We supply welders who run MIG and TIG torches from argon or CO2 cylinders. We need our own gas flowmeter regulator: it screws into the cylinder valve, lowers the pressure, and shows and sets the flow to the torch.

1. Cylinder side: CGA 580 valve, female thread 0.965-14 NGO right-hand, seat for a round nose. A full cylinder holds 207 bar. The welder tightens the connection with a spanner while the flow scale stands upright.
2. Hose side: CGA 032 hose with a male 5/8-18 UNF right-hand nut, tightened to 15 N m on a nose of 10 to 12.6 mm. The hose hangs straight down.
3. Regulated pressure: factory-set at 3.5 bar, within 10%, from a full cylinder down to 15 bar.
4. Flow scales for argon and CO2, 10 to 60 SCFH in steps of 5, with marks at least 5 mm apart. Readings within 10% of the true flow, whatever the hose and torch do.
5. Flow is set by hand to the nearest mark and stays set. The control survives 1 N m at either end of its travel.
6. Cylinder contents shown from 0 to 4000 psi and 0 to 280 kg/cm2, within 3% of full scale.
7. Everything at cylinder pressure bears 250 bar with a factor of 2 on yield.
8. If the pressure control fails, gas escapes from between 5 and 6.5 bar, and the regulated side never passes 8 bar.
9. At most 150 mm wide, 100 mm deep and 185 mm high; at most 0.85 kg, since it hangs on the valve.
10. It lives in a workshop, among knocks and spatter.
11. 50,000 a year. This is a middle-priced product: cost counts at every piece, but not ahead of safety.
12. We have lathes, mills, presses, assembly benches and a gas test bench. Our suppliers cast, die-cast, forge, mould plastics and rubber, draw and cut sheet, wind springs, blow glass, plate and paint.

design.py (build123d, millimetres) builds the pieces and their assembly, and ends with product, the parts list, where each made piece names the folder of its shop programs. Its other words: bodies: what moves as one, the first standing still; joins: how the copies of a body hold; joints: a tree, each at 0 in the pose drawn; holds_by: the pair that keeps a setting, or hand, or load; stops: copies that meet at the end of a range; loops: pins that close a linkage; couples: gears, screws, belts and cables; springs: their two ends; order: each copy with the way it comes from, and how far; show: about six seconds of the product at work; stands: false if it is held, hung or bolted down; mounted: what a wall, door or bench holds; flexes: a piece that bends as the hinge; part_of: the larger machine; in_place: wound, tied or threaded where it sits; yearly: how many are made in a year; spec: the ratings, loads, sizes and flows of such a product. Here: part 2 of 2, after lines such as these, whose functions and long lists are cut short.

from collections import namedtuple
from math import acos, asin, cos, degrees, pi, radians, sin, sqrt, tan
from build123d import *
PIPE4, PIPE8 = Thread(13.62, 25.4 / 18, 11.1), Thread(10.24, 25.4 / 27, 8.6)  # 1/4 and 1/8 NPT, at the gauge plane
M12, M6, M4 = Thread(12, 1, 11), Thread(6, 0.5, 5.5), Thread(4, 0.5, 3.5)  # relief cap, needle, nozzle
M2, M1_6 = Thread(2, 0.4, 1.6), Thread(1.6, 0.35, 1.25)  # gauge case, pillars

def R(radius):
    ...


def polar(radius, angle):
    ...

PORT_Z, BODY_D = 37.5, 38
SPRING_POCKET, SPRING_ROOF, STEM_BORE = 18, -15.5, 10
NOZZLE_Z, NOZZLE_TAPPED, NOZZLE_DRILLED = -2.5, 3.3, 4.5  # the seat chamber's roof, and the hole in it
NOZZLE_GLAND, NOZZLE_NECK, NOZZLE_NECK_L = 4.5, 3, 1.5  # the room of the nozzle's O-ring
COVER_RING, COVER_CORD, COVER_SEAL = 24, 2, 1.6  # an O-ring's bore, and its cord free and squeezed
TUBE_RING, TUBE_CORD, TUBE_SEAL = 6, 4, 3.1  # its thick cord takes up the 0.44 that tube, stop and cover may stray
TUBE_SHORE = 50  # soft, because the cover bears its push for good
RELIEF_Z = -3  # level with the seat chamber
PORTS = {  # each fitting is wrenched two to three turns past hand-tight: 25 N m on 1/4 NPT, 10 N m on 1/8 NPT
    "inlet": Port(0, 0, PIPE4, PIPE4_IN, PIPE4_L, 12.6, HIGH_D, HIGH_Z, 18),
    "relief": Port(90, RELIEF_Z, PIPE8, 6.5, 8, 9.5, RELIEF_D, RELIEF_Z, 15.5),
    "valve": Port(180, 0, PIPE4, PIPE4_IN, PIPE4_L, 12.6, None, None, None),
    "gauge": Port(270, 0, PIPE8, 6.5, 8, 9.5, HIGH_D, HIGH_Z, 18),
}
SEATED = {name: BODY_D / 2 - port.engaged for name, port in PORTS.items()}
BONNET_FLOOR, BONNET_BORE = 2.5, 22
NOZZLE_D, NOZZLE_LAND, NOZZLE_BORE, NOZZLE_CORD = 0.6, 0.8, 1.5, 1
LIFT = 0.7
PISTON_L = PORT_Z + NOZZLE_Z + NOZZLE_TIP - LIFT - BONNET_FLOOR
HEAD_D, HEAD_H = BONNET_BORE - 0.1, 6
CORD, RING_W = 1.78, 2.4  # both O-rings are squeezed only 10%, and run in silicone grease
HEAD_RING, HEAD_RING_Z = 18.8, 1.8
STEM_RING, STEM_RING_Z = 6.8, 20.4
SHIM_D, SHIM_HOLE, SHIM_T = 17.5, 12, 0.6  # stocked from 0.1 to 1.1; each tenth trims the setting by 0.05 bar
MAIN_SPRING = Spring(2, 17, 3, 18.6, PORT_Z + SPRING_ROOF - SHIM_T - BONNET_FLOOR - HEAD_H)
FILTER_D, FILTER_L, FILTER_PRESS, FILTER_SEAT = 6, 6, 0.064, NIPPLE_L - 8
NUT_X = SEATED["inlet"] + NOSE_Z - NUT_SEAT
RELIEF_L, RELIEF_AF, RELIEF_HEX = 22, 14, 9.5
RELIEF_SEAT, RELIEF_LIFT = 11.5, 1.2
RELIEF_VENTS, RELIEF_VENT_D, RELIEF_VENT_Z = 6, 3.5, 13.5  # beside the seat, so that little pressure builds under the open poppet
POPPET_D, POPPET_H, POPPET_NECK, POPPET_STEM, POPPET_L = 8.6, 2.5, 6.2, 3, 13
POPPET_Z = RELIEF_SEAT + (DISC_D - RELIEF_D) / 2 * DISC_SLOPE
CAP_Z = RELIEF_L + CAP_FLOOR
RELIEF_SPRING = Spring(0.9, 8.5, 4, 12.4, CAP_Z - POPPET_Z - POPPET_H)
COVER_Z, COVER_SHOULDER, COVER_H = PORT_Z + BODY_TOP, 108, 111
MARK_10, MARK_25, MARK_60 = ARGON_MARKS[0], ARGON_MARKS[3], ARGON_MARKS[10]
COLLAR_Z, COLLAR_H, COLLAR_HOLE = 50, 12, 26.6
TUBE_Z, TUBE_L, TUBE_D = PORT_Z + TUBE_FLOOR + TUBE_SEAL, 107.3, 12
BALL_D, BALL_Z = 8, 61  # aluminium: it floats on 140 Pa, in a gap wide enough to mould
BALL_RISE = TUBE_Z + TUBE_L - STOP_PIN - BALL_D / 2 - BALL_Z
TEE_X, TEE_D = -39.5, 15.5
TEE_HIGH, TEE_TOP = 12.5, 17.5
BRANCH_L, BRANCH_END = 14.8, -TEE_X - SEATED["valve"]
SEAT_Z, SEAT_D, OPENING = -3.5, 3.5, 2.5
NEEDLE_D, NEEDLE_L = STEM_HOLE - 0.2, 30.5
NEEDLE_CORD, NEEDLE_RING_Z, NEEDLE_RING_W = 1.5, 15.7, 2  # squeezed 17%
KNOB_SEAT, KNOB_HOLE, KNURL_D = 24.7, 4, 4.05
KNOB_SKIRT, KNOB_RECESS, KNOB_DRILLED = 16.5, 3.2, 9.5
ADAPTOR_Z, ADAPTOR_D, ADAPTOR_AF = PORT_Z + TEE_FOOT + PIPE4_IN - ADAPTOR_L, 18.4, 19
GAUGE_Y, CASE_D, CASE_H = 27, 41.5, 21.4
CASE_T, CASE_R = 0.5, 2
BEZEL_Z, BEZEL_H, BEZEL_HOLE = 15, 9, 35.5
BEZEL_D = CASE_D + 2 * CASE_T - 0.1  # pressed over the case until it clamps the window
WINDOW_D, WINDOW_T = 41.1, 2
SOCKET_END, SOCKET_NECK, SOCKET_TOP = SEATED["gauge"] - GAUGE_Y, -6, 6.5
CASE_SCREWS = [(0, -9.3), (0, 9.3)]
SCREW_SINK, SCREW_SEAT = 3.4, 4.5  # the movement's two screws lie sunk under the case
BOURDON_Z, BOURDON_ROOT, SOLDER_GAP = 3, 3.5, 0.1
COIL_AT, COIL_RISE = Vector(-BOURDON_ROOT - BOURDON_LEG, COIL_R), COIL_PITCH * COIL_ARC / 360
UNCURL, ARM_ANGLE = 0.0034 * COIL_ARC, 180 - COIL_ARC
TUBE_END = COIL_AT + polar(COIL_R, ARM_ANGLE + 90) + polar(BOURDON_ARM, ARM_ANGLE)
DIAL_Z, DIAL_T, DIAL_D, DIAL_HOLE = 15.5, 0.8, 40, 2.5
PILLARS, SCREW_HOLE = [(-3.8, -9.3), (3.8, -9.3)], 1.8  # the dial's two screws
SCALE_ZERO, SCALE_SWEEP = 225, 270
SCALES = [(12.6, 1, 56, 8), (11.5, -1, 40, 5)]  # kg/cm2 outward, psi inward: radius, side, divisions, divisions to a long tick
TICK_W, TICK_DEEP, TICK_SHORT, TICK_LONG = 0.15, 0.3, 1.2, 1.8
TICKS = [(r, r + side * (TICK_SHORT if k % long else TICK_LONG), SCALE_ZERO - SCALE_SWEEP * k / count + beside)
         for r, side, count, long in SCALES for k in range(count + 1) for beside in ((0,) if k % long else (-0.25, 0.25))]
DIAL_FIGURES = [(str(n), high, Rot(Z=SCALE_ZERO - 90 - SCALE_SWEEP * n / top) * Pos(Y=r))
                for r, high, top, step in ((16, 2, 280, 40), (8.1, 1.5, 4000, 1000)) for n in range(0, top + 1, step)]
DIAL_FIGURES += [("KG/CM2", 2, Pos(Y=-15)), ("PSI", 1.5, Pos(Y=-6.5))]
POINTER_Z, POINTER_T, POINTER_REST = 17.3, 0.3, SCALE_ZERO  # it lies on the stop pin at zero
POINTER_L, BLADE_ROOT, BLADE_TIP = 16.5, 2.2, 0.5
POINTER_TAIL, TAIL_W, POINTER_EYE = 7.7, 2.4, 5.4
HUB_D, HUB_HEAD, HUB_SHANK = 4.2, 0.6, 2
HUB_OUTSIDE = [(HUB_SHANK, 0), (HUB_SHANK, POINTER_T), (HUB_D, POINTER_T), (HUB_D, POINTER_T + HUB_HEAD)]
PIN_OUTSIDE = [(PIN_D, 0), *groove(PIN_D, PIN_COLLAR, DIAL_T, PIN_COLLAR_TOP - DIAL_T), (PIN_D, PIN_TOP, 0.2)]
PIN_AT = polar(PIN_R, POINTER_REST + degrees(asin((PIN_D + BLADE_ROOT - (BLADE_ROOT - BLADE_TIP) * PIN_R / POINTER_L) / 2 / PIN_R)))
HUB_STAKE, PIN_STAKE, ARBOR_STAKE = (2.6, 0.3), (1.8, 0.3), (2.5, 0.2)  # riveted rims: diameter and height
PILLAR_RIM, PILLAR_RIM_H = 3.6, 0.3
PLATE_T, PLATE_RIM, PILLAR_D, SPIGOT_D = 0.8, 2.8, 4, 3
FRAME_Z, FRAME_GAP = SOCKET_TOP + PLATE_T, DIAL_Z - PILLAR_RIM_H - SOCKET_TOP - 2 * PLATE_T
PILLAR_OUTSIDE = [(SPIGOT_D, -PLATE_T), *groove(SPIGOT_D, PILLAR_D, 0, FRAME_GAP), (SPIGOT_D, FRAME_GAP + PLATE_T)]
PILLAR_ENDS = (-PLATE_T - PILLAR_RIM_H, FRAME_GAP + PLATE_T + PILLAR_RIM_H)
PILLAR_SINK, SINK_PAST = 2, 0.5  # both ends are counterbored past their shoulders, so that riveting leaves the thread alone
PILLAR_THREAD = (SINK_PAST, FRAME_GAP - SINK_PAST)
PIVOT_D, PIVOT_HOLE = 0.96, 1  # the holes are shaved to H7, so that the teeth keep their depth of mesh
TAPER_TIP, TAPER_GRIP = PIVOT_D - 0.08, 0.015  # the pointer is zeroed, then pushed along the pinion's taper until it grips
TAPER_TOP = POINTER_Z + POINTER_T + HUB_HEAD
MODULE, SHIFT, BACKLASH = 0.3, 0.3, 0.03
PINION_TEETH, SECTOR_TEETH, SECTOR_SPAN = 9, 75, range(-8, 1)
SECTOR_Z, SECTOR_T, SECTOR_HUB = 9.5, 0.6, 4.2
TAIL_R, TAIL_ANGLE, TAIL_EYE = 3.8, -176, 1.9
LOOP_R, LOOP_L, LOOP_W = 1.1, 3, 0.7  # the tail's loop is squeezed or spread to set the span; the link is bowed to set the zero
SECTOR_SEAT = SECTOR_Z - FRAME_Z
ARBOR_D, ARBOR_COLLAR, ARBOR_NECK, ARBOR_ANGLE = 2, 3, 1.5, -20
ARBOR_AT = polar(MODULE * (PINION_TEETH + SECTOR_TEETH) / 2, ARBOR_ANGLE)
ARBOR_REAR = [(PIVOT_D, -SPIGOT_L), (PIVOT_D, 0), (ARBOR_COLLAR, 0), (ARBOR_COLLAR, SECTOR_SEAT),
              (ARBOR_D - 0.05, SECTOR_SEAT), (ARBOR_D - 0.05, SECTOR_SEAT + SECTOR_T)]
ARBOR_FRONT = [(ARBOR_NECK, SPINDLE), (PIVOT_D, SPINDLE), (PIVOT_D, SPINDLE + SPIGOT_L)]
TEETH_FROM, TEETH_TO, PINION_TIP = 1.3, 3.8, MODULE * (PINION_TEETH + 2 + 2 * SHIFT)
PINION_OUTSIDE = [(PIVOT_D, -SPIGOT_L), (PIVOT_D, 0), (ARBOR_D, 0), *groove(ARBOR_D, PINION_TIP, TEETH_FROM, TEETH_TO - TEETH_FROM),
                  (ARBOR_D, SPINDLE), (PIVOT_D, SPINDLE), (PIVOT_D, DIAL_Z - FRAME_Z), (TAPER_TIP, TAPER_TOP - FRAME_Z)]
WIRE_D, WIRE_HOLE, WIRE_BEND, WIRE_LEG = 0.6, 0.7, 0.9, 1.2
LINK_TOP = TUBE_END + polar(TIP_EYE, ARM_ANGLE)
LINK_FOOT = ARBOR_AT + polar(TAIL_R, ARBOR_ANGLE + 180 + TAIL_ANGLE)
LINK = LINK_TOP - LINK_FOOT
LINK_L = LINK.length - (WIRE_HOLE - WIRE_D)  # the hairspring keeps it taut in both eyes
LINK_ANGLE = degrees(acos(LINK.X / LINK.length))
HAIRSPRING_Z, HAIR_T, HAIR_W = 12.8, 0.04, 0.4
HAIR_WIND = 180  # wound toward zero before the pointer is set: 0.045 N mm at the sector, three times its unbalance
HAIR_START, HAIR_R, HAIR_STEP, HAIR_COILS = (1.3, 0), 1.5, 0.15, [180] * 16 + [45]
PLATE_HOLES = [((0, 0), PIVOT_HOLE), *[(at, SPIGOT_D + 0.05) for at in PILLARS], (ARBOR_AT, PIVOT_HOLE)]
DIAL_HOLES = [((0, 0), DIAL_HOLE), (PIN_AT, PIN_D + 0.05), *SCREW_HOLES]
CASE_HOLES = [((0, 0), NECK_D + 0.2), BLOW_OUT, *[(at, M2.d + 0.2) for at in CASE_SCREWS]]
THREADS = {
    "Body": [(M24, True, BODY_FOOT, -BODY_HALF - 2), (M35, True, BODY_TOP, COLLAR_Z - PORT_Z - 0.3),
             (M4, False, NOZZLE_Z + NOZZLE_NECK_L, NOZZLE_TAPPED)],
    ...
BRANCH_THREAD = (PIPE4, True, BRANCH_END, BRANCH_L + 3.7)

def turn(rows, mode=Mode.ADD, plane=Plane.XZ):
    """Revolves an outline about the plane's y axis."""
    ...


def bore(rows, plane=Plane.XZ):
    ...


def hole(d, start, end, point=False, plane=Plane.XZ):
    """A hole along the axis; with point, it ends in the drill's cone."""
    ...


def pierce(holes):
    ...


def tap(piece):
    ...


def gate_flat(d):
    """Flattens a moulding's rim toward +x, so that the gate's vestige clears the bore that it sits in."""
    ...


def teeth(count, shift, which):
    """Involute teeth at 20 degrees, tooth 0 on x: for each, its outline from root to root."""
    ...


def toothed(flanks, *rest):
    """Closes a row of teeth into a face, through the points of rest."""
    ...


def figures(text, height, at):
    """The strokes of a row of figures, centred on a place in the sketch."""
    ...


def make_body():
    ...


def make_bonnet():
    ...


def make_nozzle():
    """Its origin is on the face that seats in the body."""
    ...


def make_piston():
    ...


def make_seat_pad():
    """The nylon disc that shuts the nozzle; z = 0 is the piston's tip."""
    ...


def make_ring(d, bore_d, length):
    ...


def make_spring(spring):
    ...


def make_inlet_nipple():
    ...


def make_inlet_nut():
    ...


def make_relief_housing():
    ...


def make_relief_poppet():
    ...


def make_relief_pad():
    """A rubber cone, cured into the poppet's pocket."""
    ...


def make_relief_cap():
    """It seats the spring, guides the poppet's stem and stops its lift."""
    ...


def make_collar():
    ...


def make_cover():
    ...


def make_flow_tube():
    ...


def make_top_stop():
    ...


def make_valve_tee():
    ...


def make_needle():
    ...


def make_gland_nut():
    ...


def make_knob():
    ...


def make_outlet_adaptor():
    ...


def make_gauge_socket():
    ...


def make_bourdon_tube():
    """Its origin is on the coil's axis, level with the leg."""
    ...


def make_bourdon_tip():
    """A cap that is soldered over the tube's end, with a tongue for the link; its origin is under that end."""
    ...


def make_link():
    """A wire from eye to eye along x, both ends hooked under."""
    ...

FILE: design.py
def make_movement_plate():
    with BuildPart() as plate:
        with BuildSketch():
            Polygon(*[at for at, _ in PLATE_HOLES], align=None)
            offset(amount=PLATE_RIM)
        extrude(amount=PLATE_T)
        pierce(PLATE_HOLES)
    return plate.part

def make_pillar():
    with BuildPart() as pillar:
        turn(PILLAR_OUTSIDE)
        for z in (PILLAR_ENDS[0], FRAME_GAP + PLATE_T):
            turn([(PILLAR_RIM, z), (PILLAR_RIM, z + PILLAR_RIM_H)])
        for end, floor in zip(PILLAR_ENDS, PILLAR_THREAD):
            hole(PILLAR_SINK, end, floor, True)
        tap("Pillar")
    return pillar.part


def make_sector():
    fan = toothed(teeth(SECTOR_TEETH, -SHIFT, SECTOR_SPAN), (0, 1.2), (-0.8, -0.9))
    with BuildSketch() as tail:
        with Locations((TAIL_R - LOOP_R, 0)):
            SlotCenterToCenter(2 * LOOP_L, 2 * LOOP_R + LOOP_W, rotation=90)
            SlotCenterToCenter(2 * LOOP_L, 2 * LOOP_R - LOOP_W, rotation=90, mode=Mode.SUBTRACT)
        split(bisect_by=Plane.XZ)
        with Locations((TAIL_R, 0)):
            Circle(TAIL_EYE / 2)
            Circle(WIRE_HOLE / 2, mode=Mode.SUBTRACT)
    with BuildPart() as sector:
        with BuildSketch():
            add(fan)
            add(tail.sketch.rotate(Axis.Z, TAIL_ANGLE))
            Circle(SECTOR_HUB / 2)
            Circle(ARBOR_D / 2, mode=Mode.SUBTRACT)
        extrude(amount=SECTOR_T)
    return sector.part


def make_sector_arbor():
    (rim, high), z = ARBOR_STAKE, SECTOR_SEAT + SECTOR_T
    with BuildPart() as arbor:
        turn([*ARBOR_REAR, (rim, z), (rim, z + high), (ARBOR_NECK, z + high), *ARBOR_FRONT])
    return arbor.part

def make_pinion():
    wheel = toothed(teeth(PINION_TEETH, SHIFT, range(PINION_TEETH)))
    with BuildPart() as pinion:
        turn([row for row in PINION_OUTSIDE if row[0] < PINION_TIP])
        extrude(wheel.moved(Pos(Z=TEETH_FROM)), TEETH_TO - TEETH_FROM, dir=(0, 0, 1))
    return pinion.part


def make_hairspring():
    """Bought: a collet for the pinion, a spiral of strip, and a tail that ends in an eye round a pillar."""
    with BuildPart() as spring:
        with BuildSketch():
            with BuildLine(mode=Mode.PRIVATE) as spiral:
                end, heading = HAIR_START, (0, -1)
                for k, angle in enumerate(HAIR_COILS):
                    coil = JernArc(end, heading, HAIR_R + HAIR_STEP * k, -angle)
                    end, heading = coil @ 1, coil % 1
                Line(end, end + heading * ((Vector(PILLARS[0]) - end).dot(heading)))
            trace(spiral.line, HAIR_T)
            for at, d in (((0, 0), ARBOR_D), (PILLARS[0], PILLAR_D)):
                with Locations(at):
                    Circle(d / 2 + 0.4)
                    Circle(d / 2, mode=Mode.SUBTRACT)
        extrude(amount=HAIR_W)
    return spring.part


def make_dial():
    with BuildPart() as dial:
        with BuildSketch():
            Circle(DIAL_D / 2)
        extrude(amount=DIAL_T)
        pierce(DIAL_HOLES)
        with BuildSketch(Plane.XY.offset(DIAL_T)):
            for r, *_ in SCALES:
                SlotArc(CenterArc((0, 0), r, SCALE_ZERO, -SCALE_SWEEP, mode=Mode.PRIVATE), TICK_W)
            add([SlotCenterToCenter(abs(b - a), TICK_W, mode=Mode.PRIVATE).moved(Rot(Z=angle) * Pos(X=(a + b) / 2))
                 for a, b, angle in TICKS])
            add([bar for text, high, at in DIAL_FIGURES for bar in figures(text, high, at)])
        extrude(amount=-TICK_DEEP, mode=Mode.SUBTRACT)
    return dial.part


def make_pointer():
    with BuildPart() as pointer:
        with BuildSketch():
            Polygon((0, -BLADE_ROOT / 2), (POINTER_L, -BLADE_TIP / 2), (POINTER_L, BLADE_TIP / 2), (0, BLADE_ROOT / 2), align=None)
            Rectangle(POINTER_TAIL, TAIL_W, align=(Align.MAX, Align.CENTER))
            Circle(POINTER_EYE / 2)
            Circle(HUB_SHANK / 2, mode=Mode.SUBTRACT)
        extrude(amount=POINTER_T)
    return pointer.part

def make_pointer_hub():
    rim, high = HUB_STAKE
    with BuildPart() as hub:
        turn([(rim, -high), (rim, 0), *HUB_OUTSIDE])
        bore([(PIVOT_D - TAPER_GRIP, DIAL_Z - POINTER_Z), (TAPER_TIP - TAPER_GRIP, TAPER_TOP - POINTER_Z)])
    return hub.part


def make_stop_pin():
    rim, high = PIN_STAKE
    with BuildPart() as pin:
        turn([(rim, -high), (rim, 0), *PIN_OUTSIDE])
    return pin.part


def cup(d, height):
    """A drawn cup, its floor on z = 0."""
    turn([(d, 0, R(CASE_R)), (d, height), (d - 2 * CASE_T, height), (d - 2 * CASE_T, CASE_T, R(CASE_R - CASE_T)), (0, CASE_T)])


def make_gauge_case():
    with BuildPart() as case:
        cup(CASE_D, CASE_H)
        pierce(CASE_HOLES)
    return case.part


def make_bezel():
    with BuildPart() as bezel:
        cup(BEZEL_D, BEZEL_H)
        hole(BEZEL_HOLE, 0, CASE_T)
    return bezel.part


def make_window():
    with BuildPart() as window:
        turn([(WINDOW_D, 0), (WINDOW_D - 0.1, WINDOW_T, R(CASE_R - CASE_T))])
        gate_flat(WINDOW_D)
    return window.part


def make_screw(thread, length, head_d, head_h, key=None):
    with BuildPart() as screw:
        turn([(thread.d, -length, 0.2), (thread.d, 0), (head_d, 0), (head_d, head_h, R(0.5))])
        if key:
            with BuildSketch(Plane.XY.offset(head_h)):
                RegularPolygon(key / 2, 6, major_radius=False)
            extrude(amount=-0.8, mode=Mode.SUBTRACT)
    return screw.part


def make_o_ring(bore_d, cord):
    return Torus((bore_d + cord) / 2, cord / 2)


CENTRE = Pos(Z=PORT_Z)
PISTON = Pos(Z=BONNET_FLOOR)
INLET = CENTRE * Rot(Y=90) * Rot(Z=-15)
RELIEF = CENTRE * Pos(0, SEATED["relief"], RELIEF_Z) * Rot(X=-90) * Rot(Z=30)
VALVE = CENTRE * Pos(X=TEE_X)
GAUGE = CENTRE * Pos(Y=-GAUGE_Y) * Rot(X=90)

if __name__ == "__main__":
    plate, pillar = make_movement_plate(), make_pillar()
    dial_screw, movement_screw = (make_screw(M1_6, length, 3, 1.6, 1.5) for length in (5, 6))
    case_screw = make_screw(M2, 5, 4, 1.6)
    assembly = Compound(children=[
        CENTRE * make_body(),  # Body-1
        Rot(Z=-15) * make_bonnet(),  # Bonnet-1
        CENTRE * Pos(Z=NOZZLE_Z) * make_nozzle(),  # Nozzle-1
        CENTRE * Pos(Z=NOZZLE_Z + NOZZLE_NECK_L / 2) * make_o_ring(NOZZLE_NECK, NOZZLE_CORD),  # Nozzle O-ring-1
        PISTON * make_piston(),  # Piston-1
        PISTON * Pos(Z=PISTON_L) * make_seat_pad(),  # Seat pad-1
        PISTON * Pos(Z=HEAD_RING_Z + RING_W / 2) * make_o_ring(HEAD_RING, CORD),  # Head O-ring-1
        PISTON * Pos(Z=STEM_RING_Z + RING_W / 2) * make_o_ring(STEM_RING, CORD),  # Stem O-ring-1
        PISTON * Pos(Z=HEAD_H) * make_spring(MAIN_SPRING),  # Main spring-1
        CENTRE * Pos(Z=SPRING_ROOF - SHIM_T) * make_ring(SHIM_D, SHIM_HOLE, SHIM_T),  # Shim-1
        INLET * Pos(Z=SEATED["inlet"]) * make_inlet_nipple(),  # Inlet nipple-1
        INLET * Pos(Z=SEATED["inlet"] + FILTER_SEAT + FILTER_L / 2) * Cylinder((FILTER_D + FILTER_PRESS) / 2, FILTER_L),  # Filter-1
        INLET * Pos(Z=NUT_X) * make_inlet_nut(),  # Inlet nut-1
        RELIEF * make_relief_housing(),  # Relief housing-1
        RELIEF * Pos(Z=POPPET_Z) * make_relief_poppet(),  # Relief poppet-1
        RELIEF * Pos(Z=POPPET_Z) * make_relief_pad(),  # Relief pad-1
        RELIEF * Pos(Z=POPPET_Z + POPPET_H) * make_spring(RELIEF_SPRING),  # Relief spring-1
        RELIEF * Pos(Z=RELIEF_L) * make_relief_cap(),  # Relief cap-1
        Pos(Z=TUBE_Z - TUBE_SEAL / 2) * make_o_ring(TUBE_RING, TUBE_CORD),  # Tube O-ring-1
        Pos(Z=TUBE_Z) * make_flow_tube(),  # Flow tube-1
        Pos(Z=BALL_Z) * Sphere(BALL_D / 2),  # Ball-1
        Pos(Z=TUBE_Z + TUBE_L) * make_top_stop(),  # Top stop-1
        Pos(Z=COVER_Z - COVER_SEAL / 2) * make_o_ring(COVER_RING, COVER_CORD),  # Cover O-ring-1
        Pos(Z=COVER_Z) * make_cover(),  # Cover-1
        Pos(Z=COLLAR_Z) * make_collar(),  # Collar-1
        VALVE * make_valve_tee(),  # Valve tee-1
        VALVE * Pos(Z=SEAT_Z) * make_needle(),  # Needle-1
        VALVE * Pos(Z=SEAT_Z + NEEDLE_RING_Z + NEEDLE_RING_W / 2) * make_o_ring(NEEDLE_D, NEEDLE_CORD),  # Needle O-ring-1
        VALVE * Pos(Z=TEE_HIGH) * Rot(Z=16) * make_gland_nut(),  # Gland nut-1
        VALVE * Pos(Z=SEAT_Z + KNOB_SEAT - KNOB_RECESS) * make_knob(),  # Knob-1
        Pos(TEE_X, 0, ADAPTOR_Z) * Rot(Z=30) * make_outlet_adaptor(),  # Outlet adaptor-1
        GAUGE * make_gauge_socket(),  # Gauge socket-1
        GAUGE * Pos(COIL_AT) * Pos(Z=BOURDON_Z) * Rot(Z=-90) * make_bourdon_tube(),  # Bourdon tube-1
        GAUGE * Pos(TUBE_END) * Rot(Z=ARM_ANGLE - 90) * make_bourdon_tip(),  # Bourdon tip-1
        *[GAUGE * Pos(Z=z) * plate for z in (SOCKET_TOP, FRAME_Z + FRAME_GAP)],  # Movement plate
        *[GAUGE * Pos(x, y, FRAME_Z) * pillar for x, y in PILLARS],  # Pillar
        *[GAUGE * Pos(x, y, SCREW_SEAT) * Rot(X=180) * movement_screw for x, y in PILLARS],  # Movement screw
        GAUGE * Pos(ARBOR_AT) * Pos(Z=FRAME_Z) * make_sector_arbor(),  # Sector arbor-1
        GAUGE * Pos(ARBOR_AT) * Pos(Z=SECTOR_Z) * Rot(Z=ARBOR_ANGLE + 180) * make_sector(),  # Sector-1
        GAUGE * Pos(LINK_FOOT) * Rot(Z=LINK_ANGLE) * Pos((LINK.length - LINK_L) / 2, 0, SECTOR_Z + SECTOR_T / 2) * make_link(),  # Link-1
        GAUGE * Pos(Z=FRAME_Z) * Rot(Z=ARBOR_ANGLE + 180) * make_pinion(),  # Pinion-1
        GAUGE * Pos(Z=HAIRSPRING_Z) * make_hairspring(),  # Hairspring-1
        GAUGE * Pos(Z=DIAL_Z) * make_dial(),  # Dial-1
        GAUGE * Pos(PIN_AT) * Pos(Z=DIAL_Z) * make_stop_pin(),  # Stop pin-1
        *[GAUGE * Pos(x, y, DIAL_Z + DIAL_T) * dial_screw for x, y in PILLARS],  # Dial screw
        GAUGE * Pos(Z=POINTER_Z) * Rot(Z=POINTER_REST) * make_pointer(),  # Pointer-1
        GAUGE * Pos(Z=POINTER_Z) * make_pointer_hub(),  # Pointer hub-1
        GAUGE * make_gauge_case(),  # Gauge case-1
        *[GAUGE * Pos(x, y) * Rot(X=180) * case_screw for x, y in CASE_SCREWS],  # Case screw
        GAUGE * Pos(Z=BEZEL_Z + BEZEL_H - CASE_T - WINDOW_T) * make_window(),  # Window-1
        GAUGE * Pos(Z=BEZEL_Z + BEZEL_H) * Rot(X=180) * make_bezel(),  # Bezel-1
    ])


def threads(piece):
    return [{"male": male, "d": t.d, "pitch": t.pitch, "from": [0, 0, a], "to": [0, 0, b]} for t, male, a, b in THREADS.get(piece, [])]


def made(material, finish, *names, **more):
    return {name: {"folder": name.lower().replace(" ", "_"), "material": material, "finish": finish, "threads": threads(name), **more}
            for name in names}


def o_ring(bore_d, cord, hardness=""):
    return {"bought": f"ORING {bore_d}x{cord}{hardness}", "material": "rubber NBR"}


def in_relief(z, y=0):
    return list((RELIEF * Pos(0, y, z)).position)


def in_gauge(point, z):
    return list((GAUGE * Pos(point) * Pos(Z=z)).position)


PIECES = {
    **made("brass CW617N", "brass", "Body", "Bonnet", "Valve tee"),
    **made("brass C360", "brass", "Inlet nipple", "Inlet nut", "Relief housing", "Relief poppet", "Relief cap", "Collar",
           "Needle", "Gland nut", "Knob", "Outlet adaptor", "Gauge socket", "Pinion", "Nozzle", "Bourdon tip"),
    **made("brass C260", "brass", "Shim", "Movement plate", "Sector", "Link"),
    **made("brass C260", "brass", "Stop pin", "Sector arbor", "Pillar", set=True),
    **made("brass CW617N", "brass", "Piston", set=True),
    **made("aluminium 5052-H32", "aluminium", "Pointer hub", set=True),
    **made("aluminium 5052-H32", "white paint", "Dial"),  # the white is the sheet's own coil coat
    **made("aluminium 5052-H32", "black paint", "Pointer"),
    **made("beryllium copper", "bronze", "Bourdon tube"),  # C17200, wound soft, then aged to a yield near 1000 MPa
    **made("steel DC01", "#8f7d1c paint", "Gauge case", "Bezel"),
    **made("spring steel", "zinc steel", "Main spring"),
    **made("stainless steel 304", "stainless steel", "Relief spring"),
    **made("PC", "clear", "Cover", "Flow tube", "Window"),
    **made("acetal (POM)", "white plastic", "Top stop"),
    **made("PA6", "white plastic", "Seat pad"),
    **made("rubber NBR", "black rubber", "Relief pad"),
    "Head O-ring": o_ring(HEAD_RING, CORD), "Stem O-ring": o_ring(STEM_RING, CORD), "Needle O-ring": o_ring(NEEDLE_D, NEEDLE_CORD),
    "Tube O-ring": o_ring(TUBE_RING, TUBE_CORD, f", {TUBE_SHORE} Shore A"), "Cover O-ring": o_ring(COVER_RING, COVER_CORD),
    "Nozzle O-ring": o_ring(NOZZLE_NECK, NOZZLE_CORD),
    "Ball": {"bought": f"polished aluminium ball {BALL_D}, grade 200", "material": "aluminium 6061-T6", "finish": "chrome"},
    "Filter": {"bought": "porous sintered bronze filter 6 x 6, 40 um", "material": "sintered bronze", "finish": "bronze", "grams": 1},
    "Hairspring": {"bought": f"gauge hairspring {HAIR_T} x {HAIR_W}, 8 turns, with collet, fitted with {HAIR_WIND} degrees of wind-up",
                   "material": "phosphor bronze", "finish": "bronze", "flexible": True},
    "Dial screw": {"bought": "ISO4762 M1.6x5", "finish": "brass"},
    "Movement screw": {"bought": "ISO4762 M1.6x6"},
    "Case screw": {"bought": "ISO7045 M2x5"},
}
PIECES["Body"]["threads"] += [{"male": False, "d": p.thread.d, "pitch": p.thread.pitch, "from": list(polar(BODY_D / 2, p.angle) + (0, 0, p.z)),
                               "to": list(polar(BODY_D / 2 - p.threaded, p.angle) + (0, 0, p.z))} for p in PORTS.values()]
PIECES["Gauge socket"]["threads"] += [{"male": False, "d": M2.d, "pitch": M2.pitch, "from": [*at, CASE_T], "to": [*at, SOCKET_TOP]}
                                      for at in CASE_SCREWS]
PIECES["Valve tee"]["threads"] += [{"male": True, "d": PIPE4.d, "pitch": PIPE4.pitch,
                                    "from": [BRANCH_END, 0, 0], "to": [BRANCH_THREAD[3], 0, 0]}]
UP, DOWN, RIGHT, LEFT, FRONT, BACK = [0, 0, 1], [0, 0, -1], [1, 0, 0], [-1, 0, 0], [0, -1, 0], [0, 1, 0]
ALONG_ARM = [cos(radians(ARM_ANGLE)), 0, sin(radians(ARM_ANGLE))]
TURNS = OPENING / M6.pitch
GAS_IN = [SEATED["inlet"] + FILTER_SEAT - 2, 0, PORT_Z]


def put(way, travel, *copies):
    """One step for each copy, all from the same side."""
    return [{"put": [copy], "from": way, "travel": travel} for copy in copies]


def group(name, first, *steps):
    return {"group": name, "steps": [{"put": [first]}, *steps]}


product = {
    "name": "Argon / CO2 flowmeter regulator",
    "yearly": 50000,
    "pieces": PIECES,
    "bodies": {
        "frame": ["Body-1"],
        "piston": ["Piston-1", "Seat pad-1", "Head O-ring-1", "Stem O-ring-1"],
        "nut": ["Inlet nut-1"],
        "poppet": ["Relief poppet-1", "Relief pad-1"],
        "ball": ["Ball-1"],
        "needle": ["Needle-1", "Needle O-ring-1", "Knob-1"],
        "tip": ["Bourdon tip-1", "Bourdon tube-1"],
        "link": ["Link-1"],
        "sector": ["Sector-1", "Sector arbor-1"],
        "pointer": ["Pinion-1", "Pointer hub-1", "Pointer-1"],
    },

    "joins": [
        ["Piston-1", "Seat pad-1", "stake"], ["Filter-1", "Inlet nipple-1", "press"], ["Relief pad-1", "Relief poppet-1", "overmould"],
        ["Knob-1", "Needle-1", "press"],
        ["Bourdon tube-1", "Gauge socket-1", "solder"], ["Bourdon tip-1", "Bourdon tube-1", "solder"],  # silver-bearing solder
        ["Sector arbor-1", "Sector-1", "stake"], ["Hairspring-1", "Pillar-1", "solder"],
        *[[f"Pillar-{k}", f"Movement plate-{n}", "stake"] for k in (1, 2) for n in (1, 2)],
        ["Stop pin-1", "Dial-1", "stake"], ["Pointer hub-1", "Pointer-1", "stake"], ["Pointer hub-1", "Pinion-1", "press"],
        ["Bezel-1", "Gauge case-1", "press"],
        # the wedged tapers hold the fittings; anaerobic pipe sealant fills the crests of their threads
        *[[fitting, "Body-1", "glue"] for fitting in ("Inlet nipple-1", "Relief housing-1", "Valve tee-1", "Gauge socket-1")],
        ["Outlet adaptor-1", "Valve tee-1", "glue"],
        ["Gland nut-1", "Valve tee-1", "glue"], ["Relief cap-1", "Relief housing-1", "glue"],  # thread locker
    ],
    "joints": [
        {"name": "knob", "type": "screw", "on": "frame", "moves": "needle", "at": [TEE_X, 0, PORT_Z], "axis": UP, "pitch": M6.pitch,
         "range": [0, 360 * TURNS], "holds_by": ["Needle O-ring-1", "Valve tee-1"]},
        {"name": "ball", "type": "slide", "on": "frame", "moves": "ball", "at": [0, 0, BALL_Z], "axis": UP,
         "range": [0, BALL_RISE], "holds_by": "load"},
        {"name": "piston", "type": "slide", "on": "frame", "moves": "piston", "at": [0, 0, BONNET_FLOOR], "axis": UP,
         "range": [0, LIFT], "holds_by": "load"},
        {"name": "relief", "type": "slide", "on": "frame", "moves": "poppet", "at": in_relief(POPPET_Z), "axis": BACK,
         "range": [0, RELIEF_LIFT], "holds_by": "load"},
        # the nut is loose on the nipple until a spanner draws it into the cylinder valve's thread
        {"name": "nut", "type": "turn-slide", "on": "frame", "moves": "nut", "at": [NUT_X, 0, PORT_Z], "axis": RIGHT,
         "range": [BODY_D / 2 - NUT_X, 0], "holds_by": "hand"},
        {"name": "bourdon", "type": "hinge", "on": "frame", "moves": "tip", "at": in_gauge(COIL_AT, BOURDON_Z), "axis": FRONT,
         "range": [0, UNCURL], "flexes": "Bourdon tube-1", "holds_by": "load"},
        {"name": "link", "type": "hinge", "on": "tip", "moves": "link", "at": in_gauge(LINK_TOP, SECTOR_Z), "axis": FRONT},
        {"name": "sector", "type": "hinge", "on": "frame", "moves": "sector", "at": in_gauge(ARBOR_AT, SECTOR_Z), "axis": FRONT},
        {"name": "pointer", "type": "hinge", "on": "frame", "moves": "pointer", "at": in_gauge(Vector(), SECTOR_Z), "axis": FRONT,
         "range": [-SCALE_SWEEP, 0]},
    ],
    "stops": [
        {"joint": "knob", "at": 0, "between": ["Needle-1", "Valve tee-1"]},
        {"joint": "knob", "at": 360 * TURNS, "between": ["Needle-1", "Gland nut-1"]},
        {"joint": "ball", "at": 0, "between": ["Ball-1", "Flow tube-1"]},
        {"joint": "ball", "at": BALL_RISE, "between": ["Ball-1", "Top stop-1"]},
        {"joint": "piston", "at": 0, "between": ["Piston-1", "Bonnet-1"]},
        {"joint": "piston", "at": LIFT, "between": ["Seat pad-1", "Nozzle-1"]},
        {"joint": "relief", "at": 0, "between": ["Relief pad-1", "Relief housing-1"]},
        {"joint": "relief", "at": RELIEF_LIFT, "between": ["Relief poppet-1", "Relief cap-1"]},
        {"joint": "pointer", "at": 0, "between": ["Pointer-1", "Stop pin-1"]},
    ],
    "loops": [{"between": ["link", "sector"], "at": in_gauge(LINK_FOOT, SECTOR_Z), "axis": FRONT}],
    "couples": [{"follows": "pointer", "drive": "sector", "ratio": -SECTOR_TEETH / PINION_TEETH, "between": ["Pinion-1", "Sector-1"]}],
    "springs": [
        {"copy": "Main spring-1", "from": ["piston", [0, 0, BONNET_FLOOR + HEAD_H]],
         "to": ["frame", [0, 0, PORT_Z + SPRING_ROOF - SHIM_T]]},
        {"copy": "Relief spring-1", "from": ["poppet", in_relief(POPPET_Z + POPPET_H)], "to": ["frame", in_relief(CAP_Z)]},
        # its collet is a push fit on the pinion, and is turned on it to set the wind-up
        {"copy": "Hairspring-1", "from": ["pointer", in_gauge(Vector(HAIR_START), HAIRSPRING_Z)],
         "to": ["frame", in_gauge(Vector(PILLARS[0]) + polar(2.2, 45), HAIRSPRING_Z)]},
    ],

    "order": [
        {"put": ["Body-1"]},
        group("nozzle", "Nozzle-1", *put(UP, 10, "Nozzle O-ring-1")),
        group("piston", "Piston-1", *put(UP, 35, "Seat pad-1", "Stem O-ring-1"), *put(DOWN, 10, "Head O-ring-1")),
        *put(DOWN, 40, "@nozzle", "Shim-1", "Main spring-1", "@piston", "Bonnet-1"),
        group("inlet", "Inlet nipple-1", *put(RIGHT, 15, "Filter-1"), *put(LEFT, 70, "Inlet nut-1")),
        *put(RIGHT, 15, "@inlet"),
        group("poppet", "Relief poppet-1", *put(FRONT, 8, "Relief pad-1")),  # the pad is cured in its pocket
        group("relief", "Relief housing-1", *put(BACK, 20, "@poppet", "Relief spring-1", "Relief cap-1")),
        *put(BACK, 15, "@relief"),
        group("needle", "Needle-1", *put(UP, 15, "Needle O-ring-1")),
        group("valve", "Valve tee-1", *put(UP, 30, "@needle", "Gland nut-1", "Knob-1"), *put(DOWN, 15, "Outlet adaptor-1")),
        *put(LEFT, 15, "@valve"),
        group("sector", "Sector-1", *put(BACK, 10, "Sector arbor-1")),
        group("dial", "Dial-1", *put(FRONT, 8, "Stop pin-1")),
        group("pointer", "Pointer-1", *put(FRONT, 8, "Pointer hub-1")),
        group("movement", "Movement plate-1",
              *put(FRONT, 15, "Pillar-1", "Pillar-2", "@sector", "Pinion-1", "Hairspring-1", "Movement plate-2")),
        group("gauge", "Gauge socket-1", *put(LEFT, 40, "Bourdon tube-1"), *put(ALONG_ARM, 10, "Bourdon tip-1"),
              *put(FRONT, 20, "@movement"), *put(BACK, 25, "Movement screw-1", "Movement screw-2"), {"put": ["Link-1"], "in_place": "opened"},
              # span and zero are set on the test bench with the dial on, while link and loop lie open
              *put(FRONT, 20, "@dial", "Dial screw-1", "Dial screw-2", "@pointer"),
              *put(BACK, 40, "Gauge case-1", "Case screw-1", "Case screw-2"), *put(FRONT, 20, "Window-1", "Bezel-1")),
        *put(FRONT, 15, "@gauge"),
        # the polycarbonate goes on last, once the sealant has cured
        *put(UP, 120, "Tube O-ring-1", "Cover O-ring-1", "Flow tube-1", "Ball-1", "Top stop-1", "Cover-1", "Collar-1"),
    ],
    "show": [
        {"move": {"bourdon": 0.55 * UNCURL, "piston": LIFT}, "seconds": 1.5},
        {"move": {"knob": 360, "ball": MARK_60 - BALL_Z, "piston": LIFT - 0.01}, "seconds": 2},
        {"move": {"knob": 150, "ball": MARK_25 - BALL_Z}, "seconds": 1.5},
        {"move": {"knob": 0, "ball": 0, "piston": LIFT}, "seconds": 1},
    ],
    "stands": False,
    "mounted": ["Inlet nipple-1"],  # the nut clamps its nose in the cylinder valve
    "part_of": "shielding gas cylinder",
    "spec": {
        "size": [136, 89, 167.5], "grams": 759,
        "mates": [["Inlet nut-1", "0.960-14"], ["Outlet adaptor-1", "5/8-18"]],
        "loads": [
            *[{"in": copy, "bar": 250} for copy in ("Inlet nipple-1", "Body-1", "Nozzle-1")],
            *[{"in": copy, "bar": 276} for copy in ("Gauge socket-1", "Bourdon tube-1")],
            *[{"in": copy, "bar": 8} for copy in ("Cover-1", "Bonnet-1")],
            {"joint": "knob", "newton_metres": 1},
        ],
        "flows": [
            {"of": "argon", "bar": 3.5, "in": GAS_IN, "out": [TEE_X, 0, ADAPTOR_Z + 3], "bore": NOZZLE_D,
             "open": {"knob": 360 * TURNS, "ball": MARK_60 - BALL_Z}, "shut": {"knob": 0, "ball": MARK_60 - BALL_Z}},
            {"of": "argon", "bar": 207, "in": GAS_IN, "out": [0, 0, TUBE_Z + 2], "bore": NOZZLE_D,
             "open": {"piston": 0}, "shut": {"piston": LIFT}},
            {"of": "argon", "bar": 8, "in": in_relief(2), "out": in_relief(RELIEF_VENT_Z, M12.core / 2 + 0.2),
             "open": {"relief": RELIEF_LIFT}, "shut": {"relief": 0}},
        ],
    },
}
